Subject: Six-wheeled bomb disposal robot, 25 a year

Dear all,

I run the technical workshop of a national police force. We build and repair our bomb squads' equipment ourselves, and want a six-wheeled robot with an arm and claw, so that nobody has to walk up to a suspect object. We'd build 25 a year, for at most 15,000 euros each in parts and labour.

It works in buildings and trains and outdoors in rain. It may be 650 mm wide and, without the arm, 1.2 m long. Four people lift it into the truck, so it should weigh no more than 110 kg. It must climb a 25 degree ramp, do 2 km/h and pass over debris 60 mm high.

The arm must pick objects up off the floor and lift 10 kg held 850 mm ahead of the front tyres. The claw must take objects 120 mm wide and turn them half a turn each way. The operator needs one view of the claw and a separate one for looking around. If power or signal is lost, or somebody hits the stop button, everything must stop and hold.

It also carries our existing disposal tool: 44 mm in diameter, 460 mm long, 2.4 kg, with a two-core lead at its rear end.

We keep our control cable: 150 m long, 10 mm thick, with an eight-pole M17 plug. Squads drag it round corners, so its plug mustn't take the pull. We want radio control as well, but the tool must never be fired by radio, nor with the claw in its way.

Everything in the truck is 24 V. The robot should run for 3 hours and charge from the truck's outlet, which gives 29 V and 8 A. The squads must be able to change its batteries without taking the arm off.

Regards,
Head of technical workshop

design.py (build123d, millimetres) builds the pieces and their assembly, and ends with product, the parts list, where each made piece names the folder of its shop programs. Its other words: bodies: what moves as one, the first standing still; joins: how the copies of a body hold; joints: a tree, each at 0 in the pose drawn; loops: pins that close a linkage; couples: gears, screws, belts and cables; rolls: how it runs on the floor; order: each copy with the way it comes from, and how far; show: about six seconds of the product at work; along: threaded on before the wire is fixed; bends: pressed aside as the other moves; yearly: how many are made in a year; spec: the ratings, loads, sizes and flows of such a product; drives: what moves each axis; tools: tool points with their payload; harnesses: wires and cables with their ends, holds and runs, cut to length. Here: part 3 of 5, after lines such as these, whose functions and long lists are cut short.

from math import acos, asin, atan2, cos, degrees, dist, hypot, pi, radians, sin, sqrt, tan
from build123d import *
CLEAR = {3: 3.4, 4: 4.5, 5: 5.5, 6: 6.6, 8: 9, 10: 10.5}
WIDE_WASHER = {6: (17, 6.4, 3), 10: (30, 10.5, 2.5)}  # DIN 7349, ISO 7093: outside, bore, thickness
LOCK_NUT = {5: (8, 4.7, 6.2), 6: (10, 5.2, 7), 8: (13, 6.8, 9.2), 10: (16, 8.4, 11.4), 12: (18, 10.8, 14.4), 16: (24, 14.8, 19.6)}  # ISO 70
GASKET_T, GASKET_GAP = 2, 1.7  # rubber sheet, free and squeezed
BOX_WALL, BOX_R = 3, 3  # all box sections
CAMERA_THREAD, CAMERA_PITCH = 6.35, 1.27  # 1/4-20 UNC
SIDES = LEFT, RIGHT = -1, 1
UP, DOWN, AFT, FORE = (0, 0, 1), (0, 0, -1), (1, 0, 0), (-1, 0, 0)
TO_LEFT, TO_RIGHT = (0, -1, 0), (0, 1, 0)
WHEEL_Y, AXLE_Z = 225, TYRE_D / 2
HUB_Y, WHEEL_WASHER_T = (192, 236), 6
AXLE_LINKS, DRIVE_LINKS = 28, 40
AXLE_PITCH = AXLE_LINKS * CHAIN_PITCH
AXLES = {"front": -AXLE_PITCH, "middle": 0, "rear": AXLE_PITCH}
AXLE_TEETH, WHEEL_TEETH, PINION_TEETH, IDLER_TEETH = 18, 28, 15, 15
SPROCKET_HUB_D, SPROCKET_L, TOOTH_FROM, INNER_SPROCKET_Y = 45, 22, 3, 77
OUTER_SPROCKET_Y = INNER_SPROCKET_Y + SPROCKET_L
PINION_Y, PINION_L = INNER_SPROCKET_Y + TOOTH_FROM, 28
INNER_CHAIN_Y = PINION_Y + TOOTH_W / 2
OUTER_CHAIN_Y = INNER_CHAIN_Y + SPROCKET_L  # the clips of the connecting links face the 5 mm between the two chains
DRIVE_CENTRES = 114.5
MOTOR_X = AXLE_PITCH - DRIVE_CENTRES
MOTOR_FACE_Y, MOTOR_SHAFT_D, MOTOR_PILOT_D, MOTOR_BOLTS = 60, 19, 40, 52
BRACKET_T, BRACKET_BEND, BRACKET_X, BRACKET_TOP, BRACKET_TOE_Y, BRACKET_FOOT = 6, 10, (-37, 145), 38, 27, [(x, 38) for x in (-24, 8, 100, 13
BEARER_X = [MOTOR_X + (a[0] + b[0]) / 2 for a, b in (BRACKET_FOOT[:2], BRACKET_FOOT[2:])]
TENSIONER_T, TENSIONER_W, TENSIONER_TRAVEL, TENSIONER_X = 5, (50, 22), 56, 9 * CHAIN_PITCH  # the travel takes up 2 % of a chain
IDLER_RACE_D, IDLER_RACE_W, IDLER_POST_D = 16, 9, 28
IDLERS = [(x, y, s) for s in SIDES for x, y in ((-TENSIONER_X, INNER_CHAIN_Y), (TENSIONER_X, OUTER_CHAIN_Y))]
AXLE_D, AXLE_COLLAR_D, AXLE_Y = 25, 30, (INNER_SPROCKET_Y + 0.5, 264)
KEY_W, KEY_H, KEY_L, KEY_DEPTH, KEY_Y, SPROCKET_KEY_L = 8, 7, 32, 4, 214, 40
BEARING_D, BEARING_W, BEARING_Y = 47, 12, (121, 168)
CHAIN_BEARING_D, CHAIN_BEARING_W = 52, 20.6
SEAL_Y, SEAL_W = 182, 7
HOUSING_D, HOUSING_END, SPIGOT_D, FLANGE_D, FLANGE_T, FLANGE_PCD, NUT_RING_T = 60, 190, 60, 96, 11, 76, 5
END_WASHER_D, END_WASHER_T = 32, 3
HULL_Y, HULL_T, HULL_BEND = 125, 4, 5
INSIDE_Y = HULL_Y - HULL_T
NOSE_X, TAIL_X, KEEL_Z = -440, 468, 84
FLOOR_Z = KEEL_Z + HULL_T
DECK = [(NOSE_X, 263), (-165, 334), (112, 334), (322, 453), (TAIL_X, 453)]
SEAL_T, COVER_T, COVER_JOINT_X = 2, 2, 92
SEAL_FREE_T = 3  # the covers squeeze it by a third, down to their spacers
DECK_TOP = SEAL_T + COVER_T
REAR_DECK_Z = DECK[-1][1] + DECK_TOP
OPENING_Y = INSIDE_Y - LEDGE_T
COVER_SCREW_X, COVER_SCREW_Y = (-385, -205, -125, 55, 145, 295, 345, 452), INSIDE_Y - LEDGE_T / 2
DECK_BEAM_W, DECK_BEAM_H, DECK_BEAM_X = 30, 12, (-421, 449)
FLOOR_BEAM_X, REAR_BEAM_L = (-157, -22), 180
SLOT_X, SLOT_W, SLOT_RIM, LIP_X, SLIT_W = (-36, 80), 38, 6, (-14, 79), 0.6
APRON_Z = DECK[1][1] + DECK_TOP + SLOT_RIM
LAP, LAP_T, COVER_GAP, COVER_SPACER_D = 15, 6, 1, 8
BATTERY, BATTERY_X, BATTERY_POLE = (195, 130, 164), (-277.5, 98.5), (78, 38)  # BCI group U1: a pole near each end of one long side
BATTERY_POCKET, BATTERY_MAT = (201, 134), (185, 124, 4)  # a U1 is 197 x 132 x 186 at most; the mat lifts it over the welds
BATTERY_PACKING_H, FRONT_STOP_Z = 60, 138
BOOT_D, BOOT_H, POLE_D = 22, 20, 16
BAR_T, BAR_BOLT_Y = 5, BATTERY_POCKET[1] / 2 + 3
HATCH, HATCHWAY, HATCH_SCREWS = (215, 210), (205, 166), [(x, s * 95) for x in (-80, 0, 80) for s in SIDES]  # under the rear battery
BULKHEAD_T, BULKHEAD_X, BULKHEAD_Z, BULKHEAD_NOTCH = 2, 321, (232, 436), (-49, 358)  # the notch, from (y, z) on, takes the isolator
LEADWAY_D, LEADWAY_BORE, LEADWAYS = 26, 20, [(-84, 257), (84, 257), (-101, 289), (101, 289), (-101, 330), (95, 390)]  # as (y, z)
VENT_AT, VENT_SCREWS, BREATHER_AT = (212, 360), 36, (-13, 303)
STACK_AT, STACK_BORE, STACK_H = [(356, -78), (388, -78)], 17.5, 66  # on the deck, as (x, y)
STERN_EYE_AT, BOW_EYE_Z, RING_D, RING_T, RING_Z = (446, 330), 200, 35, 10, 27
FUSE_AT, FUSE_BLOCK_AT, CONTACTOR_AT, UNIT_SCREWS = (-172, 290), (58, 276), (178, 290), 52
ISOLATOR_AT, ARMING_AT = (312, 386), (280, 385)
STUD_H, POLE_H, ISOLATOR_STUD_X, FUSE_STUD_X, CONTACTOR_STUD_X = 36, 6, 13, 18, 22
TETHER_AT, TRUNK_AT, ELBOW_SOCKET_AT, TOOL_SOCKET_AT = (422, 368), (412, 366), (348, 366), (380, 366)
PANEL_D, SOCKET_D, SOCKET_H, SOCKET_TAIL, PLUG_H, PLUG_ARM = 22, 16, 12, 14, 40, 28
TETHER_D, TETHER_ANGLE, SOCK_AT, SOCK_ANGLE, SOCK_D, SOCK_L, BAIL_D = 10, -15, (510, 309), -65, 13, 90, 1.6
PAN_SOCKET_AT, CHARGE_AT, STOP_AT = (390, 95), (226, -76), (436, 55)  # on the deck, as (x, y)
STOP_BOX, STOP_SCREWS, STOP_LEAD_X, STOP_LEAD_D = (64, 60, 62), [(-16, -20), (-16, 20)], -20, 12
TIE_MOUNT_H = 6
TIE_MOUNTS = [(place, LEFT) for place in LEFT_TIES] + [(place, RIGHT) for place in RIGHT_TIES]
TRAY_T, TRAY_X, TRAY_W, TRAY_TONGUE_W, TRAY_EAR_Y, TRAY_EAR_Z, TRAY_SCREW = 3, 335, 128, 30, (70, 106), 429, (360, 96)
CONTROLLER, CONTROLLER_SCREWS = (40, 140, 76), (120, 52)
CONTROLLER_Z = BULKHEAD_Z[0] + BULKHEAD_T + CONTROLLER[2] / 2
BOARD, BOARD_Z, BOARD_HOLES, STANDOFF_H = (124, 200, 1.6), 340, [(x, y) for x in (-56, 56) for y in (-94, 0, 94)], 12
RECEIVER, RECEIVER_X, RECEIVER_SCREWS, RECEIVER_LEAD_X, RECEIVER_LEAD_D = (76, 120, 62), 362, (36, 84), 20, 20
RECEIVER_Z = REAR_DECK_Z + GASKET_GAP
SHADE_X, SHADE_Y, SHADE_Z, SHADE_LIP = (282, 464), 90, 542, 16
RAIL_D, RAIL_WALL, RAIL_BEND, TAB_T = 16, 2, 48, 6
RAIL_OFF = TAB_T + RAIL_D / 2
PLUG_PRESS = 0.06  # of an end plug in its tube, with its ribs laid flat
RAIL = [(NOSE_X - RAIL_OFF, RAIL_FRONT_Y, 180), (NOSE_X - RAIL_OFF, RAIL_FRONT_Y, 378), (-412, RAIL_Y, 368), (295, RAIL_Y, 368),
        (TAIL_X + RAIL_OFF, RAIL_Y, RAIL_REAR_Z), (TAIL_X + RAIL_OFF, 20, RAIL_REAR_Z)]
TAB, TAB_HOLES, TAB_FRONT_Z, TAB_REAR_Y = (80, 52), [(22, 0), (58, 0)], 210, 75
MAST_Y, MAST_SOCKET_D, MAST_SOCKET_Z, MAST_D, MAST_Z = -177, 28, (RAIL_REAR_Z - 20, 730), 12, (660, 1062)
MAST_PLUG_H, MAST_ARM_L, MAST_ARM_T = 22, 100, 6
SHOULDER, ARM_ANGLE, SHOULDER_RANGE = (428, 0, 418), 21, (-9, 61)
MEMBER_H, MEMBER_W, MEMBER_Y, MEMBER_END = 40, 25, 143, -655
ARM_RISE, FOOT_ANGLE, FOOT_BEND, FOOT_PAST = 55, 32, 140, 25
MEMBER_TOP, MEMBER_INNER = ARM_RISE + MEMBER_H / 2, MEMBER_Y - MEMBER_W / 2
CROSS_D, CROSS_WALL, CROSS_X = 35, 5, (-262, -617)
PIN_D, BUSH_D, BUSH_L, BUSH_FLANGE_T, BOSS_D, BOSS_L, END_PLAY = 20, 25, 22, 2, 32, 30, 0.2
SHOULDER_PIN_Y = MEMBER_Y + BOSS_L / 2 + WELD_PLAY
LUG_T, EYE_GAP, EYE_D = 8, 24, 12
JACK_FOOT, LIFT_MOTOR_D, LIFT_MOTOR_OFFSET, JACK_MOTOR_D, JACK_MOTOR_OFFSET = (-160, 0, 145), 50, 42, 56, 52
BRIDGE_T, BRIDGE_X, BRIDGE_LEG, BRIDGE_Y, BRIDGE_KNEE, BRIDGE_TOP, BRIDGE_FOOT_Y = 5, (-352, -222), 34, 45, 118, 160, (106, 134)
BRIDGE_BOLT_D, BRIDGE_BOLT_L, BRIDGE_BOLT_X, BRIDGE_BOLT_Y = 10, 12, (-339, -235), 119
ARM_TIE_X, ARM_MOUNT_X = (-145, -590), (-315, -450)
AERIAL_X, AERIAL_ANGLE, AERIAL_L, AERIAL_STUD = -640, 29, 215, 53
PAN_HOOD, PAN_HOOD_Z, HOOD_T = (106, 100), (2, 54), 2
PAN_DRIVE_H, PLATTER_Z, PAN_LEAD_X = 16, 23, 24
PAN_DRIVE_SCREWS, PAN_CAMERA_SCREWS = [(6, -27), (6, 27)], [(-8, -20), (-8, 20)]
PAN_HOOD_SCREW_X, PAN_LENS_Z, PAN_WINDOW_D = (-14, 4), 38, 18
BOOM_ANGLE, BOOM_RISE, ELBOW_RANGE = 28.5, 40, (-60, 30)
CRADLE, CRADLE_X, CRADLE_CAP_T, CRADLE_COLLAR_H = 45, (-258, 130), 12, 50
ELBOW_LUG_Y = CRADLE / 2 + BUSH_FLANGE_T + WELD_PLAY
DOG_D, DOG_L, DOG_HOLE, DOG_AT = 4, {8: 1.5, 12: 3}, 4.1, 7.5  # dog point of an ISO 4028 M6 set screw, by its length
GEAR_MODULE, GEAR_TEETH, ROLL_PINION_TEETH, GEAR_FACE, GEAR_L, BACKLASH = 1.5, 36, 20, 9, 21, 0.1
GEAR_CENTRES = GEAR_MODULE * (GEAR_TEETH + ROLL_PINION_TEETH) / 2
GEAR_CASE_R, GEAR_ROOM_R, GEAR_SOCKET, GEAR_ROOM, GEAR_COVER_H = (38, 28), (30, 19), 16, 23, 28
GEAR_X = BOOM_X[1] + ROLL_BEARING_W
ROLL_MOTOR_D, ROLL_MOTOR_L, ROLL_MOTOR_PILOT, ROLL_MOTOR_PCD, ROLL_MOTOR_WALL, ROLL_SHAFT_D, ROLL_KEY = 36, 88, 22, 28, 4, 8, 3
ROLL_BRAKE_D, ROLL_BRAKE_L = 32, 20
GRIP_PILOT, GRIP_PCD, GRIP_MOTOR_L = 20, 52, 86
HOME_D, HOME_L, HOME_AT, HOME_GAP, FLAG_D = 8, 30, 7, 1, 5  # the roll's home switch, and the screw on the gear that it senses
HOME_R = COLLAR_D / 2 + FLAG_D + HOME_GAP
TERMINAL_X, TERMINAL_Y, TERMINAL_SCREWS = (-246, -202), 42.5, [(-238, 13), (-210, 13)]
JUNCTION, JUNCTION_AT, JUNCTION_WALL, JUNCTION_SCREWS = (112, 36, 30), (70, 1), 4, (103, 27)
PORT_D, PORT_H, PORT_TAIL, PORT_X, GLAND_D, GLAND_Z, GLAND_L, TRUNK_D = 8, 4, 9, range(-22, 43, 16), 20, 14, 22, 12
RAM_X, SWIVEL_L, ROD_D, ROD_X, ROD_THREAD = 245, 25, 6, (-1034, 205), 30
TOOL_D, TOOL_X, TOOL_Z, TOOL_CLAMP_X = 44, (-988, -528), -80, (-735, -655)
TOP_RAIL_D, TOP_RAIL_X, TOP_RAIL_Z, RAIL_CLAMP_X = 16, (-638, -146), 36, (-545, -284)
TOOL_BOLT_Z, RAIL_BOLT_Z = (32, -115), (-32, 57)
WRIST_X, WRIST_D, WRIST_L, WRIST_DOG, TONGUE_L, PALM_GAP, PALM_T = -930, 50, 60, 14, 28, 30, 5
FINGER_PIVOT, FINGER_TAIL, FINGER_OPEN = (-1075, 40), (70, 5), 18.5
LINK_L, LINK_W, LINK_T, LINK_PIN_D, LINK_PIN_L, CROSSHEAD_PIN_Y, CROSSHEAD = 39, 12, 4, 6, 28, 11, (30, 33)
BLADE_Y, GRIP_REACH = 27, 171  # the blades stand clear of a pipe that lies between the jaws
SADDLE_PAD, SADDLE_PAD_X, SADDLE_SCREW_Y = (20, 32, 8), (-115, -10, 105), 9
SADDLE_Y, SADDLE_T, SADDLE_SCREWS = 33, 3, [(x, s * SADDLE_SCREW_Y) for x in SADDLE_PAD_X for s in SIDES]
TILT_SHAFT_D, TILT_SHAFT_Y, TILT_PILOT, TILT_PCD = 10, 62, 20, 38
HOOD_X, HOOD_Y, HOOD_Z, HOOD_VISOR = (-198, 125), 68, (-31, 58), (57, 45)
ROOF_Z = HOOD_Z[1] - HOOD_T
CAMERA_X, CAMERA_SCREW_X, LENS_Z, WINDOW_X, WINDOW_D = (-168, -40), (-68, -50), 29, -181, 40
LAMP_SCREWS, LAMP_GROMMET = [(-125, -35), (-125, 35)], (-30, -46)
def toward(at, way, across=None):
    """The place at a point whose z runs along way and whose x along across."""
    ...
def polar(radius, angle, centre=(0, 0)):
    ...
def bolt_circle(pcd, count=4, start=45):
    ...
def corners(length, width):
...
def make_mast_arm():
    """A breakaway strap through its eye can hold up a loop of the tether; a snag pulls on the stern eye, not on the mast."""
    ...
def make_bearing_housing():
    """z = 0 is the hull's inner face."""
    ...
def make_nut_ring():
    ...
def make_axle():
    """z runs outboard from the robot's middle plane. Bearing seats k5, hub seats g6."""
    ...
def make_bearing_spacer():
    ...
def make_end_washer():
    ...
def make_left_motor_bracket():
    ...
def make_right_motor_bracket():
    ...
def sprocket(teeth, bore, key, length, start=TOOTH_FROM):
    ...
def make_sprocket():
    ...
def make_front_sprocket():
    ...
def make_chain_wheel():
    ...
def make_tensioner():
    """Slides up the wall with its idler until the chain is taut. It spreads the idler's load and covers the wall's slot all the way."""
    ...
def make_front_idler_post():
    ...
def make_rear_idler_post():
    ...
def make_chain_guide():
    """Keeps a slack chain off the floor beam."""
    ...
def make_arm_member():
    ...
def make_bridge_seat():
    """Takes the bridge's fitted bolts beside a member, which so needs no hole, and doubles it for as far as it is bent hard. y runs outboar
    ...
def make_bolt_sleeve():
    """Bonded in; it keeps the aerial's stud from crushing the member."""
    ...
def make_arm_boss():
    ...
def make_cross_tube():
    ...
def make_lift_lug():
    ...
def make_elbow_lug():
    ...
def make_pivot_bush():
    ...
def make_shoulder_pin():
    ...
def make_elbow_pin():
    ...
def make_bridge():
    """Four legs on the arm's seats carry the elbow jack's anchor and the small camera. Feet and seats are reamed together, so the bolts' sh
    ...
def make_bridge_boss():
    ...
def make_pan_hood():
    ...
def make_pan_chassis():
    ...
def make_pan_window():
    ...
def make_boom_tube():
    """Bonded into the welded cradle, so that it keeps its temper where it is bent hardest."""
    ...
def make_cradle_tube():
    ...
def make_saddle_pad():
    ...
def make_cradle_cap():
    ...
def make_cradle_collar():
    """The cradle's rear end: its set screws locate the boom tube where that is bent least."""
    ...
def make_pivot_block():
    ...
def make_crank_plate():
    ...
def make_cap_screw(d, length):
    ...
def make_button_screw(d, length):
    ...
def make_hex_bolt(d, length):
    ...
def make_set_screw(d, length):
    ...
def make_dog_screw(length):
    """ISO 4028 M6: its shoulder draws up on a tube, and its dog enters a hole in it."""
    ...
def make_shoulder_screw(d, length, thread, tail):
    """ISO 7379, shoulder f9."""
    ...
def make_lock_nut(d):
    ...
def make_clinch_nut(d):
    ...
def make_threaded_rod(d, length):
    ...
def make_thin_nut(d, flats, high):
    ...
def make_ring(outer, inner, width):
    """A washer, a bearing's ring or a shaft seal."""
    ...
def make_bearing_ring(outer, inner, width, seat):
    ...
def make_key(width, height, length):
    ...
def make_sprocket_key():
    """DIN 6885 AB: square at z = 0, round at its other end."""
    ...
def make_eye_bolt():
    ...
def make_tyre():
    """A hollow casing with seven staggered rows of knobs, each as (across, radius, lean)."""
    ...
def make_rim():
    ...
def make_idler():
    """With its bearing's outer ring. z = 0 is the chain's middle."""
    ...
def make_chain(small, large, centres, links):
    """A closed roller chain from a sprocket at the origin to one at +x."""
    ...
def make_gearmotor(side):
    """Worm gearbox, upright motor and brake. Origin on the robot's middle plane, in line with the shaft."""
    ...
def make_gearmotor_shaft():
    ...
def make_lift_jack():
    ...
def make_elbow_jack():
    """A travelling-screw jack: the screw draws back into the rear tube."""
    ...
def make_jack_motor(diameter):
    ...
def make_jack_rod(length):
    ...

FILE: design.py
def make_battery():
    with BuildPart() as battery:
        Box(*BATTERY, align=(Align.CENTER, Align.CENTER, Align.MIN))
        fillet(battery.edges().filter_by(Axis.Z), 6)
        for s in SIDES:
            boss((s * BATTERY_POLE[0], BATTERY_POLE[1], BATTERY[2]), UP, POLE_D, POLE_H)
            boss((s * BATTERY_POLE[0], BATTERY_POLE[1], BATTERY[2]), UP, 6, POLE_H + 10)
    return battery.part


def make_pole_boot():
    """Grips the pole's foot and covers stud, nut and lug. The lead leaves along +x."""
    grip, room = POLE_D - 0.2, BOOT_D - 3
    with BuildPart() as boot:
        revolve(turned((grip, 0), (BOOT_D, 0), (BOOT_D, BOOT_H, 4), (0, BOOT_H), (0, BOOT_H - 1.5), (room, BOOT_H - 1.5, 2.5), (room, 3), (grip, 3)), Axis.Z)
        block((0, BOOT_D), about(7), (3, BOOT_H - 3), Mode.SUBTRACT)
    return boot.part


def stud_unit(length, width, studs):
    """A housing with M6 studs in a row, on its base at z = 0."""
    with BuildSketch() as plan:
        RectangleRounded(length, width, 5)
    extrude(plan.sketch, STUD_H - 5)
    for x in studs:
        boss((x, 0, 0), UP, 14, STUD_H)
        boss((x, 0, 0), UP, 6, STUD_H + 10)


def make_wall_unit(length, width, studs):
    """Fuse holder, contactor or fuse block, with two M5 inserts in its base."""
    with BuildPart() as unit:
        stud_unit(length, width, studs)
        for s in SIDES:
            hole((s * UNIT_SCREWS / 2, 0, 0), UP, 5, 10)
    return unit.part


def make_isolator():
    with BuildPart() as switch:
        stud_unit(46, 44, about(ISOLATOR_STUD_X))
        boss((0, 0, 0), DOWN, PANEL_D, 13)
        block(about(10), about(3), (-24, -13))
    return switch.part


def make_arming_switch():
    with BuildPart() as switch:
        revolve(turned((0, -36), (20, -36), (20, -14), (PANEL_D, -14), (PANEL_D, 0), (28, 0), (28, 6, 2), (0, 6)), Axis.Z)
        block(about(9), about(1.5), (6, 22))
    return switch.part


def make_stop_box():
    with BuildPart() as box:
        Box(*STOP_BOX, align=(Align.CENTER, Align.CENTER, Align.MIN))
        fillet(box.edges().filter_by(Axis.Z), 5)
        for x, y in STOP_SCREWS:
            hole((x, y, 0), UP, 5, 12)
    return box.part


def make_stop_button():
    with BuildPart() as button:
        revolve(turned((0, 0), (30, 0), (30, 10), (20, 10), (20, 17), (40, 17), (40, 28, 7), (0, 28)), Axis.Z)
    return button.part


def make_socket():
    with BuildPart() as socket:
        revolve(turned((0, -SOCKET_TAIL), (SOCKET_D, -SOCKET_TAIL), (SOCKET_D, 0), (22, 0), (22, 3), (17, 3), (17, SOCKET_H), (0, SOCKET_H)), Axis.Z)
    return socket.part


def make_charge_socket():
    with BuildPart() as socket:
        revolve(turned((0, -SOCKET_TAIL), (SOCKET_D, -SOCKET_TAIL), (SOCKET_D, 0), (42, 0), (42, 5), (34, 5), (34, 12), (38, 12), (38, 36, 4), (0, 36)), Axis.Z)
    return socket.part


def make_plug(angled):
    """M17 plug; z = 0 is the panel. The cable of an angled one leaves along +x."""
    with BuildPart() as plug:
        boss((0, 0, 3), UP, 21, 16)
        boss((0, 0, 19), UP, 17, PLUG_H - 19 + 8 * angled)
        if angled:
            boss((0, 0, PLUG_H), AFT, 14, PLUG_ARM)
        hole((0, 0, 3), UP, 17, SOCKET_H - 3)
    return plug.part


def make_tether_clamp():
    """A wire-mesh sock that tightens as the tether pulls, with a bail through the stern eye. Origin in its mouth, the cable along x."""
    bar = polar(dist(SOCK_AT, STERN_EYE_AT) - RING_D / 2, 180 + BAIL_ANGLE - SOCK_ANGLE)
    loop = wrapped([(*bar, (RING_T + BAIL_D) / 2 + 0.05), (5, -SOCK_D / 2 - 2, 2.5)]).wire()
    with BuildPart() as sock:
        extrude(ring(SOCK_D, TETHER_D, Plane.YZ), SOCK_L)
        with BuildSketch(Plane(loop @ 0, z_dir=loop % 0)):
            Circle(BAIL_D / 2)
        sweep(path=loop)
    return sock.part


def make_tie_mount():
    with BuildPart() as mount:
        block(about(12.5), about(12.5), (0, 2))
        block(about(5), about(3), (2, TIE_MOUNT_H))
        block(about(3), about(3), (2, TIE_MOUNT_H - 1.5), Mode.SUBTRACT)
    return mount.part


def make_vent():
    with BuildPart() as vent:
        with BuildSketch():
            RectangleRounded(VENT_SCREWS + 10, 24, 4)
        extrude(amount=4)
        block(about(12), about(11), (4, 9))
        for y in (-6, 0, 6):
            block(about(9), (y - 1.5, y + 1.5), (1, 9), Mode.SUBTRACT)
        for s in SIDES:
            through((s * VENT_SCREWS / 2, 0, 0), UP, CLEAR[4])
    return vent.part


def make_breather():
    with BuildPart() as plug:
        revolve(turned((0, -10), (SOCKET_D, -10), (SOCKET_D, 0), (24, 0), (24, 8, 3), (0, 8)), Axis.Z)
    return plug.part


def make_vent_stack():
    """Lets a failed battery's gas out at the hull's highest place."""
    with BuildPart() as stack:
        revolve(turned((STACK_BORE, -7), (PANEL_D, -7), (PANEL_D, 0), (28, 0), (28, 3), (20, 3), (20, STACK_H - 1.5), (STACK_BORE, STACK_H - 1.5)), Axis.Z)
        block(about(PANEL_D), about(7), (STACK_H - 11, STACK_H), Mode.SUBTRACT)
    return stack.part


def make_vent_cap():
    with BuildPart() as cap:
        revolve(turned((0, -1.5), (27.5, -1.5), (27.5, -18), (30, -18), (30, 0, 2), (0, 0)), Axis.Z)
    return cap.part


def make_controller():
    """z = 0 is its base, the terminals are on its lid."""
    with BuildPart() as unit:
        Box(CONTROLLER[1], CONTROLLER[2], CONTROLLER[0], align=(Align.CENTER, Align.CENTER, Align.MIN))
        fillet(unit.edges().filter_by(Axis.Z), 4)
        for x, y in corners(*CONTROLLER_SCREWS):
            hole((x, y, 0), UP, 5, 12)
    return unit.part


def make_receiver():
    high = SHADE_Z - COVER_T - RECEIVER_Z
    with BuildPart() as unit:
        Box(*RECEIVER, align=(Align.CENTER, Align.CENTER, Align.MIN))
        fillet(unit.edges().filter_by(Axis.Z), 8)
        for x, y in corners(*RECEIVER_SCREWS):
            boss((x, y, 0), UP, 14, high)
            hole((x, y, 0), UP, 5, 12)
            hole((x, y, high), DOWN, 5, 12)
    return unit.part


def make_deck_seal():
    with BuildPart() as seal:
        extrude(outline(DECK + beside(DECK, SEAL_FREE_T)[::-1], Plane.XZ), HULL_Y, both=True)
        block((DECK_BEAM_X[0] + DECK_BEAM_W / 2, DECK_BEAM_X[1] - DECK_BEAM_W / 2), about(OPENING_Y), (KEEL_Z, REAR_DECK_Z), Mode.SUBTRACT)
        for x in COVER_SCREW_X:
            for s in SIDES:
                deck_hole(x, s * COVER_SCREW_Y, COVER_SPACER_D)
    return seal.part


def make_joint_seal():
    with BuildPart() as seal:
        block((-LAP, 0), about(OPENING_Y), (0, SEAL_FREE_T))
    return seal.part


def make_battery_packing():
    """Takes up the room that a smaller case leaves in its pocket."""
    with BuildPart() as packing:
        with BuildSketch():
            RectangleRounded(*[size + 2 * SEAL_FREE_T for size in BATTERY[:2]], 6 + SEAL_FREE_T)
            RectangleRounded(*BATTERY[:2], 6, mode=Mode.SUBTRACT)
        extrude(amount=BATTERY_PACKING_H)
    return packing.part


def make_tube_plug():
    with BuildPart() as plug:
        with BuildSketch():
            RectangleRounded(MEMBER_W, MEMBER_H, BOX_R)
        extrude(amount=4)
        chamfer(plug.edges().group_by(Axis.Z)[-1], 2)
        block(about((MEMBER_W + PLUG_PRESS) / 2 - BOX_WALL), about((MEMBER_H + PLUG_PRESS) / 2 - BOX_WALL), (-9, 0))
    return plug.part


def make_rail_cap():
    stem = RAIL_D - 2 * RAIL_WALL + PLUG_PRESS
    with BuildPart() as cap:
        revolve(turned((0, -10), (stem - 1, -10), (stem, -8), (stem, 0), (RAIL_D, 0), (RAIL_D, 3, 2), (0, 3)), Axis.Z)
    return cap.part


def make_aerial():
    way = (cos(radians(AERIAL_ANGLE)), 0, sin(radians(AERIAL_ANGLE)))
    with BuildPart() as aerial:
        boss((0, 0, 0), UP, 24, 24)
        fillet(aerial.edges().sort_by(Axis.Z)[-1], 3)
        boss((0, 0, 10), way, 10, 30)
        boss(Vector(0, 0, 10) + Vector(way) * 30, way, 17, AERIAL_L - 30)
        boss((0, 0, 0), DOWN, 6, AERIAL_STUD)
    return aerial.part


def make_pan_drive():
    with BuildPart() as drive:
        boss((0, 0, 0), UP, 72, PAN_DRIVE_H)
        boss((PAN_LEAD_X, 0, 0), DOWN, 14, 22)
        hole((0, 0, 4), UP, 30.1, PAN_DRIVE_H)
        for x, y in PAN_DRIVE_SCREWS:
            hole((x, y, 0), UP, 4, 10)
    return drive.part


def make_pan_platter():
    with BuildPart() as platter:
        revolve(turned((0, 4.1), (30, 4.1), (30, PAN_DRIVE_H + 0.5), (56, PAN_DRIVE_H + 0.5), (56, PLATTER_Z), (0, PLATTER_Z)), Axis.Z)
        for x, y in PAN_CAMERA_SCREWS:
            through((x, y, PLATTER_Z), UP, 4, 8)
    return platter.part


def make_small_camera():
    base = PLATTER_Z + HOOD_T
    with BuildPart() as camera:
        block((-38, -2), about(13), (base, base + 24))
        block((-14, -2), about(26), (base, base + 3))
        boss((-38, 0, PAN_LENS_Z - 2), FORE, 15, 9)
        for x, y in PAN_CAMERA_SCREWS:
            through((x, y, base), UP, CLEAR[4])
    return camera.part


def make_main_camera():
    with BuildPart() as camera:
        block(CAMERA_X, about(28), (2 * LENS_Z - ROOF_Z, ROOF_Z))
        fillet(camera.edges().filter_by(Axis.X), 5)
        boss((CAMERA_X[0], 0, LENS_Z), FORE, WINDOW_D + 2, 7)
        for x in CAMERA_SCREW_X:
            hole((x, 0, ROOF_Z), DOWN, CAMERA_THREAD, 10)
    return camera.part


def make_lamp():
    roof = HOOD_Z[1]
    with BuildPart() as lamp:
        extrude(outline([(-160, roof), (-84, roof), (-84, roof + 18, 6), (-124, roof + 74, 6), (-176, roof + 74, 3)], Plane.XZ), 42, both=True)
        for x, y in LAMP_SCREWS:
            hole((x, y, roof), UP, 6, 12)
    return lamp.part


def make_lamp_glass():
    with BuildPart() as glass:
        with BuildSketch():
            RectangleRounded(72, 58, 6)
        extrude(amount=2)
    return glass.part


def make_grommet(seat, bore, sheet):
    with BuildPart() as grommet:
        revolve(turned((bore, -2), (seat + 3, -2), (seat + 3, 0), (seat, 0), (seat, sheet), (seat + 3, sheet), (seat + 3, sheet + 2), (bore, sheet + 2)), Axis.Z)
    return grommet.part


def make_tilt_drive():
    """Origin on the tilt axis, in the boom's frame."""
    way = Vector(-1, 0, -2).normalized()
    with BuildPart() as drive:
        boss((0, -SADDLE_Y, 0), TO_RIGHT, 52, 2 * SADDLE_Y)
        boss((0, -SADDLE_Y - 3, 0), TO_RIGHT, TILT_PILOT, 2 * SADDLE_Y + 6)
        boss((5, 0, -2.5), way, 38, 98)
        through((0, 0, 0), TO_RIGHT, TILT_SHAFT_D + 0.05)
        for s in SIDES:
            for x, z in bolt_circle(TILT_PCD, 3, 90):
                hole((x, s * SADDLE_Y, z), (0, -s, 0), 5, 10)
    return drive.part


def make_tilt_shaft():
    with BuildPart() as shaft:
        boss((0, -TILT_SHAFT_Y, 0), TO_RIGHT, TILT_SHAFT_D - 0.02, 2 * TILT_SHAFT_Y)
        for s in SIDES:
            block((TILT_SHAFT_D / 2 - 1, TILT_SHAFT_D), (s * 47, s * TILT_SHAFT_Y), about(5), Mode.SUBTRACT)
    return shaft.part


def make_roll_motor():
    with BuildPart() as motor:
        boss((0, 0, 0), DOWN, ROLL_MOTOR_D, ROLL_MOTOR_L)
        boss((0, 0, -ROLL_MOTOR_L), DOWN, ROLL_BRAKE_D, ROLL_BRAKE_L)
        boss((0, 0, 0), UP, ROLL_MOTOR_PILOT, 2)
        hole((0, 0, -12), UP, ROLL_SHAFT_D + 0.05, 20)
        for x, y in bolt_circle(ROLL_MOTOR_PCD):
            hole((x, y, 0), DOWN, 3, 8)
    return motor.part


def make_roll_motor_shaft():
    with BuildPart() as shaft:
        boss((0, 0, -11.9), UP, ROLL_SHAFT_D - 0.02, 36)
        block((0, ROLL_SHAFT_D / 2 + 1.2), about(ROLL_KEY / 2), (7, 23))  # its key
    return shaft.part


def make_grip_actuator():
    with BuildPart() as unit:
        revolve(turned((12.1, -4), (GRIP_PILOT, -4), (GRIP_PILOT, 0), (60, 0), (60, 5), (42, 5), (42, 40), (36, 44), (36, GRIP_MOTOR_L, 3), (0, GRIP_MOTOR_L), (0, 38), (12.1, 38)), Axis.Z)
        for x, y in bolt_circle(GRIP_PCD, start=0):
            through((x, y, 0), UP, CLEAR[4], 6)
    return unit.part


def make_grip_ram():
    with BuildPart() as ram:
        boss((0, 0, 0), UP, 12, 61)
        boss((0, 0, 0), DOWN, 8, 9)
    return ram.part


def make_swivel_housing():
    with BuildPart() as housing:
        boss((0, 0, 0), UP, 17, SWIVEL_L)
        hole((0, 0, 0), UP, 8, 11)
        hole((0, 0, 13), UP, 13.1, 6.2)
        hole((0, 0, 13), UP, 8.1, SWIVEL_L)
    return housing.part


def make_swivel_spindle():
    with BuildPart() as spindle:
        revolve(turned((0, 13.1), (13, 13.1), (13, 19.1), (8, 19.1), (8, SWIVEL_L + 0.5), (14, SWIVEL_L + 0.5), (14, 2 * SWIVEL_L), (0, 2 * SWIVEL_L)), Axis.Z)
        hole((0, 0, 2 * SWIVEL_L), DOWN, ROD_D, 14)
    return spindle.part


def make_home_switch():
    """z = 0 is its sensing face."""
    with BuildPart() as switch:
        boss((0, 0, 0), UP, HOME_D, HOME_L)
        extrude(hexagon(13, GEAR_CASE_R[0] - HOME_R), 4)
    return switch.part


def make_port():
    with BuildPart() as socket:
        extrude(hexagon(11), PORT_H)
        boss((0, 0, 0), DOWN, PORT_D, PORT_TAIL)
    return socket.part


def make_gland():
    with BuildPart() as gland:
        revolve(turned((0, -7), (GLAND_D, -7), (GLAND_D, 0), (21, 0), (21, GLAND_L, 3), (0, GLAND_L)), Axis.Z)
        extrude(hexagon(22), 4)
        extrude(hexagon(22, 8), 9)
        through((0, 0, 0), UP, TRUNK_D + 1)
    return gland.part


def make_tool_terminal():
    """On the cradle's right side, in the boom's frame."""
    with BuildPart() as box:
        block(TERMINAL_X, (CRADLE / 2, TERMINAL_Y), (-12, 20))
        fillet(box.edges().filter_by(Axis.Y), 3)
        for x, z in TERMINAL_SCREWS:
            through((x, TERMINAL_Y, z), TO_RIGHT, CLEAR[3])
    return box.part


def make_tool():
    length = TOOL_X[1] - TOOL_X[0]
    with BuildPart() as tool:
        revolve(turned((0, 0), (TOOL_D - 4, 0), (TOOL_D, 2), (TOOL_D, length - 62), (TOOL_D - 4, length - 60), (TOOL_D, length - 58), (TOOL_D, length - 3), (TOOL_D - 6, length), (0, length)), Axis.Z)
    return tool.part


# ================================================================ Assembly

STATIONS = [(x, s) for s in SIDES for x in AXLES.values()]
GEAR_BACK = GEAR_X + GEAR_COVER_H
CROSSHEAD_X = crosshead_x(0)
TAIL_PIN = (FINGER_PIVOT[0] + FINGER_TAIL[0], FINGER_PIVOT[1] + FINGER_TAIL[1])
GRIP_AT = BOOM * Pos(FINGER_PIVOT[0] + JAW_PIN[0], 0, JAW_PIN[1])
CONTROLLER_AT = toward((TAIL_X - HULL_T, 0, CONTROLLER_Z), FORE, TO_LEFT)
PAN_SOCKET = on_deck(*PAN_SOCKET_AT, DECK_TOP)
CHARGE_SOCKET = on_deck(*CHARGE_AT, DECK_TOP)
STOP_STATION = on_deck(*STOP_AT, DECK_TOP + GASKET_GAP)
JUNCTION_BOX = BOOM * on_wall(JUNCTION_AT, RIGHT, CRADLE / 2 + GASKET_GAP)
PORTS = {name: JUNCTION_BOX * Pos(x, 0, JUNCTION[2]) for name, x in zip(("Camera", "Tilt", "Home", "Grip", "Roll"), PORT_X)}
GLAND = JUNCTION_BOX * toward((-JUNCTION[0] / 2, 0, GLAND_Z), FORE, TO_RIGHT)
HOME = on_boom(GEAR_X) * toward((0, 0, HOME_AT), TO_RIGHT, UP)

ARM_MOUNTS = [*[ARM * toward((x, MEMBER_Y + MEMBER_W / 2, ARM_RISE), TO_RIGHT, AFT) for x in ARM_MOUNT_X], *[ARM * toward((x + 15, MEMBER_Y, MEMBER_TOP - MEMBER_H), DOWN, AFT) for x in ARM_MOUNT_X]]
ARM_PLUGS = [on_wall(at, RIGHT) * Rot(0, 0, angle) for at, angle in ((TRUNK_AT, -110), (ELBOW_SOCKET_AT, -115), (TOOL_SOCKET_AT, -110))]


def across(frame, x, y, z, facing=1):
    """A place in a frame whose z points outboard (facing 1) or inboard (-1)."""
    return frame * on_wall((x, z), 1 if y > 0 else -1, abs(y), facing)


def dog_screws(frame, places, tube_d, length):
    """Two opposite set screws at each place along the boom."""
    radius = tube_d / 2 + length - DOG_L[length]
    return at([frame * toward((x, 0, s * radius), (0, 0, s)) for x in places for s in SIDES], make_dog_screw(length))


def at(places, piece):
    return [place * piece for place in places]


if __name__ == "__main__":
    lock_nut = {d: make_lock_nut(d) for d in LOCK_NUT}
    end_washer, end_bolt = make_end_washer(), make_hex_bolt(8, 20)
    wall_sockets = [TETHER_PLUG, *ARM_PLUGS]
    motor_shafts = [toward((MOTOR_X, 0, AXLE_Z), (0, s, 0), FORE) for s in SIDES]
    shaft_ends = [*[on_axle(x, s, INNER_SPROCKET_Y, -1) for x, s in STATIONS], *[place * Pos(0, 0, PINION_Y + PINION_L) for place in motor_shafts],
                  *[across(ARM, 0, s * SHOULDER_PIN_Y, 0) for s in SIDES], *[across(BOOM, 0, s * (ELBOW_LUG_Y + LUG_T), -BOOM_RISE) for s in SIDES]]
    bracket_feet = [Pos(MOTOR_X + x, s * y, KEEL_Z) * FLIP for s in SIDES for x, y in BRACKET_FOOT]
    jack_pins = [Pos(pin) for pin in (JACK_FOOT, LIFT_PIN, CRANK_PIN)]
    lug_y = (EYE_GAP + LUG_T) / 2
    tensioners = [toward((x, s * INSIDE_Y, IDLER_Z), (0, -s, 0), UP) for x, _, s in IDLERS]
    idlers = [toward((x, s * y, IDLER_Z), (0, -s, 0), UP) for x, y, s in IDLERS]
    behind_wall, wide_washer = Pos(0, 0, -HULL_T) * FLIP, make_ring(*WIDE_WASHER[10])
    stacks = [on_deck(*place, DECK_TOP) for place in STACK_AT]
    battery_rods = [seat * Pos(0, s * BAR_BOLT_Y) for seat in BATTERY_SEATS for s in SIDES]
    bridge_feet = [ARM * Pos(x, s * BRIDGE_BOLT_Y, MEMBER_TOP) for x in BRIDGE_BOLT_X for s in SIDES]
    under_aerial = ARM * Pos(AERIAL_X, MEMBER_Y, MEMBER_TOP - MEMBER_H) * FLIP
    jaws = [GRIP_AT * Pos(0, s * BLADE_Y) for s in SIDES]
    roll_shaft = on_boom(GEAR_X, y=GEAR_CENTRES) * Rot(0, 0, 180 / ROLL_PINION_TEETH)
    clamp_bolts = [(x, z) for x in TOOL_CLAMP_X for z in TOOL_BOLT_Z] + [(x, z) for x in RAIL_CLAMP_X for z in RAIL_BOLT_Z]
    pivots = [BOOM * Pos(FINGER_PIVOT[0], s * FINGER_PIVOT[1]) for s in SIDES]
    link_angle = degrees(asin((TAIL_PIN[1] - CROSSHEAD_PIN_Y) / LINK_L))
    palm_z = PALM_GAP / 2 + PALM_T
    tilt_hubs = [across(HEAD, 0, s * (HOOD_Y - HOOD_T), 0, -1) for s in SIDES]
    mast = Pos(TAIL_X + RAIL_OFF, MAST_Y)

    assembly = Compound(children=[
        Location() * make_belly(),  # Belly-1
        Pos(0, HULL_T / 2 - HULL_Y) * make_left_side(),  # Left side-1
        Pos(0, HULL_Y - HULL_T / 2) * make_right_side(),  # Right side-1
        *at([Pos(0, s * COVER_SCREW_Y) for s in SIDES], make_ledge()),  # Ledge
        *at([on_deck(x) for x in DECK_BEAM_X], make_deck_beam()),  # Deck beam
        Pos(FLOOR_BEAM_X[0], 0, FLOOR_Z + MEMBER_W / 2) * make_floor_beam(),  # Floor beam-1
        Pos(FLOOR_BEAM_X[1], 0, FLOOR_Z + MEMBER_W / 2) * make_rear_floor_beam(),  # Rear floor beam-1
        *at([Pos(JACK_FOOT) * Pos(0, s * lug_y) for s in SIDES], make_jack_lug()),  # Jack lug
        *at([Pos(x, 0, FLOOR_Z) for x in BEARER_X], make_motor_bearer()),  # Motor bearer
        toward((NOSE_X + HULL_T, 0, FRONT_STOP_Z), AFT, UP) * make_battery_stop(),  # Battery stop-1
        *at([Pos(TRAY_SCREW[0], s * TRAY_SCREW[1], TRAY_EAR_Z) * Rot(0, 0, 90 - 90 * s) for s in SIDES], make_tray_lug()),  # Tray lug
        Location() * make_bulkhead(),  # Bulkhead-1
        *at([toward((BULKHEAD_X, y, z), AFT) for y, z in LEADWAYS], make_grommet(LEADWAY_D, LEADWAY_BORE, BULKHEAD_T)),  # Bulkhead grommet
        *at(EYES, make_eye_bolt()),  # Eye bolt
        *at([place * behind_wall for place in EYES], wide_washer),  # Eye washer
        *at([place * behind_wall * Pos(0, 0, WIDE_WASHER[10][2]) for place in EYES], lock_nut[10]),  # Eye nut
        toward(SHOULDER, TO_RIGHT) * make_shoulder_tube(),  # Shoulder tube-1
        Location() * make_deck_seal(),  # Deck seal-1
        Location() * make_front_cover(),  # Front cover-1
        Location() * make_rear_cover(),  # Rear cover-1
        on_deck(COVER_JOINT_X + COVER_GAP / 2) * make_lap_strip(),  # Lap strip-1
        on_deck(COVER_JOINT_X + COVER_GAP / 2) * make_joint_seal(),  # Joint seal-1
        Pos(0, 0, APRON_Z - SLOT_RIM) * make_slot_rim(),  # Slot rim-1
        Pos(0, 0, APRON_Z) * make_slot_apron(),  # Slot apron-1
        *at([on_deck(x, s * COVER_SCREW_Y) for x in COVER_SCREW_X for s in SIDES], make_ring(COVER_SPACER_D, 5.3, SEAL_T)),  # Cover spacer
        *at([on_deck(x, s * COVER_SCREW_Y, DECK_TOP) for x in COVER_SCREW_X for s in SIDES], make_button_screw(5, 16)),  # Cover screw
        on_wall(VENT_AT, LEFT) * make_vent(),  # Vent-1
        *at([on_wall(place, LEFT, HULL_Y + 4) for place in VENT_SCREW_AT], make_button_screw(4, 8)),  # Vent screw
        on_wall(BREATHER_AT, LEFT) * make_breather(),  # Breather-1
        *at(stacks, make_vent_stack()),  # Vent stack
        *at([place * Pos(0, 0, STACK_H) for place in stacks], make_vent_cap()),  # Vent cap
        Location() * make_left_rail(),  # Left rail-1
        Location() * make_right_rail(),  # Right rail-1
        *at([toward((x, s * y, z), way) for s in SIDES for (x, y, z), way in ((RAIL[0], DOWN), (RAIL[-1], (0, -s, 0)))], make_rail_cap()),  # Rail cap
        *at(RAIL_TABS, make_rail_tab()),  # Rail tab
        *at([tab * Pos(*place, TAB_T) for tab in RAIL_TABS for place in TAB_HOLES], make_button_screw(6, 16)),  # Rail screw
        *at([tab * Pos(*place, -HULL_T) * FLIP for tab in RAIL_TABS for place in TAB_HOLES], make_clinch_nut(6)),  # Rail nut
        mast * Pos(0, 0, MAST_SOCKET_Z[0]) * make_mast_socket(),  # Mast socket-1
        mast * Pos(0, 0, MAST_SOCKET_Z[1]) * make_mast_plug(),  # Mast plug-1
        mast * toward((MAST_D / 2 + 10, 0, MAST_SOCKET_Z[1] + MAST_PLUG_H / 2), AFT) * make_set_screw(6, 10),  # Mast set screw-1
        mast * Pos(0, 0, MAST_Z[1]) * make_mast_rod(),  # Mast rod-1
        mast * Pos(0, 0, MAST_Z[1]) * Rot(0, 0, -90) * make_mast_arm(),  # Mast arm-1
        mast * Pos(0, 0, MAST_Z[1] + MAST_ARM_T) * make_cap_screw(6, 16),  # Mast screw-1

        *at([on_axle(x, s, INSIDE_Y) for x, s in STATIONS], make_bearing_housing()),  # Bearing housing
        *at([on_axle(x, s, INSIDE_Y, -1) for x, s in STATIONS], make_nut_ring()),  # Nut ring
        *at([on_axle(x, s, HULL_Y + FLANGE_T) * Pos(place) for x, s in STATIONS for place in FLANGE_HOLES], make_cap_screw(5, 20)),  # Housing screw
        *at([on_axle(x, s, BEARING_Y[1]) for x, s in STATIONS], make_bearing_ring(BEARING_D, 32.4, BEARING_W, BEARING_D)),  # Axle bearing outer
        *at([on_axle(x, s, BEARING_Y[1]) for x, s in STATIONS], make_bearing_ring(32, AXLE_D, BEARING_W, AXLE_D)),  # Axle bearing inner
        *at([on_axle(x, s, BEARING_Y[0]) for x, s in STATIONS], make_bearing_ring(CHAIN_BEARING_D, 34, CHAIN_BEARING_W, CHAIN_BEARING_D)),  # Chain bearing outer
        *at([on_axle(x, s, BEARING_Y[0]) for x, s in STATIONS], make_bearing_ring(33.6, AXLE_D, CHAIN_BEARING_W, AXLE_D)),  # Chain bearing inner
        *at([on_axle(x, s, BEARING_Y[0] + CHAIN_BEARING_W) for x, s in STATIONS], make_bearing_spacer()),  # Bearing spacer
        *at([on_axle(x, s, SEAL_Y) for x, s in STATIONS], make_ring(BEARING_D, AXLE_COLLAR_D, SEAL_W)),  # Axle seal
        *at([on_axle(x, s, 0) for x, s in STATIONS], make_axle()),  # Axle
        *at([on_axle(x, s, KEY_Y) * Pos(AXLE_D / 2 - KEY_DEPTH, 0) for x, s in STATIONS], make_key(KEY_W, KEY_H, KEY_L)),  # Key
        *at([on_axle(x, s, AXLE_Y[0]) * Pos(AXLE_D / 2 - KEY_DEPTH, 0) for x, s in STATIONS], make_sprocket_key()),  # Sprocket key
        *at([on_axle(AXLES["front"], s, INNER_SPROCKET_Y) for s in SIDES], make_front_sprocket()),  # Front sprocket
        *at([on_axle(AXLES[axle], s, y) for s in SIDES for axle, y in (("middle", INNER_SPROCKET_Y), ("middle", OUTER_SPROCKET_Y), ("rear", OUTER_SPROCKET_Y))], make_sprocket()),  # Sprocket
        *at([on_axle(AXLES["rear"], s, INNER_SPROCKET_Y) for s in SIDES], make_chain_wheel()),  # Chain wheel
        *at(shaft_ends, end_washer),  # End washer
        *at([place * Pos(0, 0, END_WASHER_T) for place in shaft_ends], end_bolt),  # End bolt
        *at([on_axle(x, s, WHEEL_Y) for x, s in STATIONS], make_rim()),  # Rim
        *at([on_axle(x, s, WHEEL_Y) for x, s in STATIONS], make_tyre()),  # Tyre
        *at([on_axle(x, s, HUB_Y[1]) for x, s in STATIONS], make_ring(40, 17, WHEEL_WASHER_T)),  # Wheel washer
        *at([on_axle(x, s, HUB_Y[1] + WHEEL_WASHER_T) for x, s in STATIONS], lock_nut[16]),  # Wheel nut
        Pos(MOTOR_X, 0, AXLE_Z) * make_left_motor_bracket(),  # Left motor bracket-1
        Pos(MOTOR_X, 0, AXLE_Z) * make_right_motor_bracket(),  # Right motor bracket-1
        Pos(MOTOR_X, 0, AXLE_Z) * make_gearmotor(LEFT),  # Left gearmotor-1
        Pos(MOTOR_X, 0, AXLE_Z) * make_gearmotor(RIGHT),  # Right gearmotor-1
        *at(motor_shafts, make_gearmotor_shaft()),  # Gearmotor shaft
        *at([place * Pos(0, 0, PINION_Y) for place in motor_shafts], sprocket(PINION_TEETH, MOTOR_SHAFT_D, 6, PINION_L, 0)),  # Motor sprocket
        *at([place * Pos(*bolt, MOTOR_FACE_Y + BRACKET_T) for place in motor_shafts for bolt in corners(MOTOR_BOLTS, MOTOR_BOLTS)], make_button_screw(6, 16)),  # Gearmotor screw
        *at(bracket_feet, make_ring(12, 6.4, 1.6)),  # Bracket washer
        *at([place * Pos(0, 0, 1.6) for place in bracket_feet], make_hex_bolt(6, 25)),  # Bracket screw
        *at([Pos(MOTOR_X, s * INNER_CHAIN_Y, AXLE_Z) for s in SIDES], make_chain(PINION_TEETH, WHEEL_TEETH, DRIVE_CENTRES, DRIVE_LINKS)),  # Drive chain
        *at([Pos(x, s * y, AXLE_Z) for s in SIDES for x, y in ((AXLES["front"], INNER_CHAIN_Y), (AXLES["middle"], OUTER_CHAIN_Y))],
            make_chain(AXLE_TEETH, AXLE_TEETH, AXLE_PITCH, 2 * AXLE_LINKS + AXLE_TEETH)),  # Axle chain
        *at([Pos(FLOOR_BEAM_X[0], s * INNER_CHAIN_Y, FLOOR_Z + MEMBER_W) for s in SIDES], make_chain_guide()),  # Chain guide
        *at(tensioners, make_tensioner()),  # Tensioner
        *at([place * Pos(0, 0, TENSIONER_T) for place in tensioners[::2]], make_front_idler_post()),  # Front idler post
        *at([place * Pos(0, 0, TENSIONER_T) for place in tensioners[1::2]], make_rear_idler_post()),  # Rear idler post
        *at(idlers, make_idler()),  # Idler
        *at([place * Pos(0, 0, -IDLER_RACE_W / 2) for place in idlers], make_ring(IDLER_RACE_D, 10.05, IDLER_RACE_W)),  # Idler race
        *at([place * Pos(0, 0, IDLER_RACE_W / 2) for place in idlers[::2]], make_hex_bolt(10, 65)),  # Tensioner bolt
        *at([place * Pos(0, 0, IDLER_RACE_W / 2) for place in idlers[1::2]], make_hex_bolt(10, 45)),  # Rear tensioner bolt
        *at([place * behind_wall for place in tensioners], wide_washer),  # Tensioner washer
        *at([place * behind_wall * Pos(0, 0, WIDE_WASHER[10][2]) for place in tensioners], lock_nut[10]),  # Tensioner nut

        HATCH_AT * make_battery_hatch(),  # Battery hatch-1
        *at([HATCH_AT * Pos(x, y, HULL_T) for x, y in HATCH_SCREWS], make_clinch_nut(6)),  # Hatch nut
        *at([HATCH_AT * Pos(x, y) * behind_wall for x, y in HATCH_SCREWS], make_hex_bolt(6, 16)),  # Hatch screw
        *at(BATTERY_SEATS, make_battery_mat()),  # Battery mat
        *at(BATTERIES, make_battery()),  # Battery
        *at(POLES.values(), make_pole_boot()),  # Pole boot
        *at(BATTERIES, make_battery_packing()),  # Battery packing
        *at([place * Pos(0, 0, BATTERY[2]) for place in BATTERIES], make_battery_bar()),  # Battery bar
        *at([place * behind_wall * Pos(0, 0, 8) for place in battery_rods], make_threaded_rod(6, 195)),  # Battery rod
        *at([place * face for face in (behind_wall, Pos(0, 0, BATTERY_MAT[2] + BATTERY[2] + BAR_T)) for place in battery_rods], lock_nut[6]),  # Battery nut
        on_wall(FUSE_AT, LEFT, INSIDE_Y, -1) * make_wall_unit(66, 26, about(FUSE_STUD_X)),  # Main fuse-1
        on_wall(CONTACTOR_AT, LEFT, INSIDE_Y, -1) * make_wall_unit(68, 42, about(CONTACTOR_STUD_X)),  # Contactor-1
        on_wall(FUSE_BLOCK_AT, LEFT, INSIDE_Y, -1) * make_wall_unit(66, 30, about(FUSE_STUD_X)),  # Fuse block-1
        *at([on_wall(place, LEFT) for place in WALL_SCREW_AT], make_button_screw(5, 12)),  # Wall screw
        on_wall(ISOLATOR_AT, LEFT, INSIDE_Y, -1) * make_isolator(),  # Isolator-1
        on_wall(ARMING_AT, RIGHT) * make_arming_switch(),  # Arming switch-1
        STOP_STATION * Pos(0, 0, -GASKET_GAP) * make_stop_gasket(),  # Stop gasket-1
        STOP_STATION * make_stop_box(),  # Stop box-1
        STOP_STATION * toward((STOP_BOX[0] / 2, 0, STOP_BOX[2] / 2), AFT) * make_stop_button(),  # Stop button-1
        *at([STOP_STATION * Pos(x, y, -GASKET_GAP - COVER_T) * FLIP for x, y in STOP_SCREWS], make_button_screw(5, 12)),  # Stop screw
        *at([on_wall(ISOLATOR_AT, LEFT), on_wall(ARMING_AT, RIGHT) * behind_wall, *[place * Pos(0, 0, -COVER_T) * FLIP * Rot(0, 0, 30) for place in stacks]], make_thin_nut(PANEL_D, 27, 5)),  # Panel nut
        *at([*wall_sockets, PAN_SOCKET], make_socket()),  # Socket
        CHARGE_SOCKET * make_charge_socket(),  # Charge socket-1
        *at([place * behind_wall for place in (*wall_sockets, on_wall(BREATHER_AT, LEFT))] + [place * Pos(0, 0, -COVER_T) * FLIP for place in (PAN_SOCKET, CHARGE_SOCKET)], make_thin_nut(SOCKET_D, 20, 3)),  # Socket nut
        *at(wall_sockets, make_plug(True)),  # Angled plug
        PAN_SOCKET * make_plug(False),  # Straight plug-1
        SOCK * make_tether_clamp(),  # Tether clamp-1
        *at([on_wall(place, s, INSIDE_Y, -1) for place, s in TIE_MOUNTS] + ARM_MOUNTS, make_tie_mount()),  # Tie mount
        Location() * make_tray(),  # Tray-1
        *at([Pos(TRAY_SCREW[0], s * TRAY_SCREW[1], TRAY_EAR_Z + TRAY_T) for s in SIDES], make_button_screw(5, 12)),  # Tray screw
        *at([BOARD_AT * Pos(x, y, -STANDOFF_H) for x, y in BOARD_HOLES], make_ring(4.2, 3, STANDOFF_H)),  # Standoff
        BOARD_AT * make_control_board(),  # Control board-1
        *at([BOARD_AT * Pos(x, y, BOARD[2]) for x, y in BOARD_HOLES], make_cap_screw(3, 8)),  # Board screw
        CONTROLLER_AT * make_controller(),  # Drive controller-1
        *at([toward((TAIL_X, y, CONTROLLER_Z + z), AFT) for y, z in corners(*CONTROLLER_SCREWS)], make_button_screw(5, 12)),  # Controller screw
        Pos(RECEIVER_X, 0, REAR_DECK_Z) * make_receiver_gasket(),  # Receiver gasket-1
        Pos(RECEIVER_X, 0, RECEIVER_Z) * make_receiver(),  # Receiver-1
        Pos(RECEIVER_X, 0, SHADE_Z) * make_sunshade(),  # Sunshade-1
        *at([Pos(RECEIVER_X + x, y) * face for face in (Pos(0, 0, REAR_DECK_Z - COVER_T) * FLIP, Pos(0, 0, SHADE_Z)) for x, y in corners(*RECEIVER_SCREWS)], make_button_screw(5, 12)),  # Receiver screw

        *at([ARM * Pos(0, s * MEMBER_Y) for s in SIDES], make_arm_member()),  # Arm member
        *at([across(ARM, 0, s * MEMBER_Y, 0) for s in SIDES], make_arm_boss()),  # Arm boss
        *at([ARM * Pos(AERIAL_X, s * MEMBER_Y, ARM_RISE) for s in SIDES], make_bolt_sleeve()),  # Bolt sleeve
        *at([ARM * toward((0, s * MEMBER_Y, MEMBER_TOP + LUG_T / 2), (0, 0, s), AFT) for s in SIDES], make_bridge_seat()),  # Bridge seat
        *at([ARM * Pos(x, 0, ARM_RISE) for x in CROSS_X], make_cross_tube()),  # Cross tube
        *at([ARM * Pos(CROSS_X[0], s * lug_y, ARM_RISE) for s in SIDES], make_lift_lug()),  # Lift lug
        *at([ARM * Pos(CROSS_X[1], s * (ELBOW_LUG_Y + LUG_T / 2), ARM_RISE) for s in SIDES], make_elbow_lug()),  # Elbow lug
        *at([ARM * toward((MEMBER_END, s * MEMBER_Y, ARM_RISE), FORE, TO_RIGHT) for s in SIDES], make_tube_plug()),  # Tube plug
        *at([across(ARM, 0, s * (MEMBER_Y - BOSS_L / 2), 0) for s in SIDES] + [across(BOOM, 0, s * CRADLE / 2, -BOOM_RISE, -1) for s in SIDES], make_pivot_bush()),  # Pivot bush
        toward(SHOULDER, TO_RIGHT) * make_shoulder_pin(),  # Shoulder pin-1
        toward(ELBOW, TO_RIGHT) * make_elbow_pin(),  # Elbow pin-1
        LIFT_JACK * make_lift_jack(),  # Lift jack-1
        LIFT_JACK * Pos(LIFT_MOTOR_OFFSET, 0, 82) * make_jack_motor(LIFT_MOTOR_D),  # Lift jack motor-1
        Pos(LIFT_PIN - Vector(JACK_FOOT)) * LIFT_JACK * make_jack_rod(392),  # Lift rod-1
        ELBOW_JACK * make_elbow_jack(),  # Elbow jack-1
        ELBOW_JACK * Pos(JACK_MOTOR_OFFSET, 0, 195) * FLIP * make_jack_motor(JACK_MOTOR_D),  # Elbow jack motor-1
        Pos(CRANK_PIN - ANCHOR_PIN) * ELBOW_JACK * make_jack_rod(350),  # Elbow rod-1
        *at([across(pin, 0, -EYE_GAP / 2 - LUG_T, 0) for pin in jack_pins], make_shoulder_screw(EYE_D, EYE_GAP + 2 * LUG_T, 10, 16)),  # Jack pin
        *at([across(pin, 0, EYE_GAP / 2 + LUG_T, 0) for pin in jack_pins], lock_nut[10]),  # Jack nut
        ARM * make_bridge(),  # Bridge-1
        *at([across(Pos(ANCHOR_PIN), 0, s * BRIDGE_Y, 0, -1) for s in SIDES], make_bridge_boss()),  # Bridge boss
        across(Pos(ANCHOR_PIN), 0, -BRIDGE_Y - BRIDGE_T, 0) * make_shoulder_screw(EYE_D, 2 * (BRIDGE_Y + BRIDGE_T), 10, 16),  # Anchor pin-1
        across(Pos(ANCHOR_PIN), 0, BRIDGE_Y + BRIDGE_T, 0) * lock_nut[10],  # Anchor nut-1
        *at([place * Pos(0, 0, LUG_T + BRIDGE_T) for place in bridge_feet], make_shoulder_screw(BRIDGE_BOLT_D, BRIDGE_BOLT_L, 8, 13)),  # Bridge bolt
        *at([place * FLIP for place in bridge_feet], make_ring(16, 8.4, 1.6)),  # Bridge washer
        *at([place * FLIP * Pos(0, 0, 1.6) for place in bridge_feet], lock_nut[8]),  # Bridge nut
        under_aerial * make_ring(*WIDE_WASHER[6]),  # Arm washer-1
        under_aerial * Pos(0, 0, WIDE_WASHER[6][2]) * lock_nut[6],  # Arm nut-1
        ARM * Pos(AERIAL_X, MEMBER_Y, MEMBER_TOP) * make_aerial(),  # Aerial-1

        PAN * make_pan_drive(),  # Pan drive-1
        PAN * make_pan_platter(),  # Pan platter-1
        *at([PAN * Pos(x, y, -BRIDGE_T) * FLIP for x, y in PAN_DRIVE_SCREWS] + [PAN * Pos(x, y, PLATTER_Z + HOOD_T + 3) for x, y in PAN_CAMERA_SCREWS], make_button_screw(4, 10)),  # Pan screw
        PAN * make_pan_chassis(),  # Pan chassis-1
        *at([across(PAN, x, s * (PAN_HOOD[1] / 2 - 2 * HOOD_T), PAN_LENS_Z, -1) for s in SIDES for x in PAN_HOOD_SCREW_X], make_clinch_nut(4)),  # Pan hood nut
        PAN * make_small_camera(),  # Small camera-1
        PAN * make_pan_hood(),  # Pan hood-1
        PAN * toward((HOOD_T - PAN_HOOD[0] / 2, 0, PAN_LENS_Z - 2), AFT) * make_pan_window(),  # Pan window-1
        *at([across(PAN, x, s * PAN_HOOD[1] / 2, PAN_LENS_Z) for s in SIDES for x in PAN_HOOD_SCREW_X], make_button_screw(4, 8)),  # Pan hood screw

        BOOM * make_boom_tube(),  # Boom tube-1
        BOOM * make_cradle_tube(),  # Cradle tube-1

        on_boom(CRADLE_X[0], FORE) * make_cradle_cap(),  # Cradle cap-1
        on_boom(CRADLE_X[1]) * make_cradle_collar(),  # Cradle collar-1
        *at([BOOM * Pos(x, 0, CRADLE / 2) for x in SADDLE_PAD_X], make_saddle_pad()),  # Saddle pad
        BOOM * Pos(0, 0, -BOOM_RISE) * Rot(90, 0, 0) * make_pivot_block(),  # Pivot block-1
        *at([BOOM * Pos(0, s * lug_y) for s in SIDES], make_crank_plate()),  # Crank plate
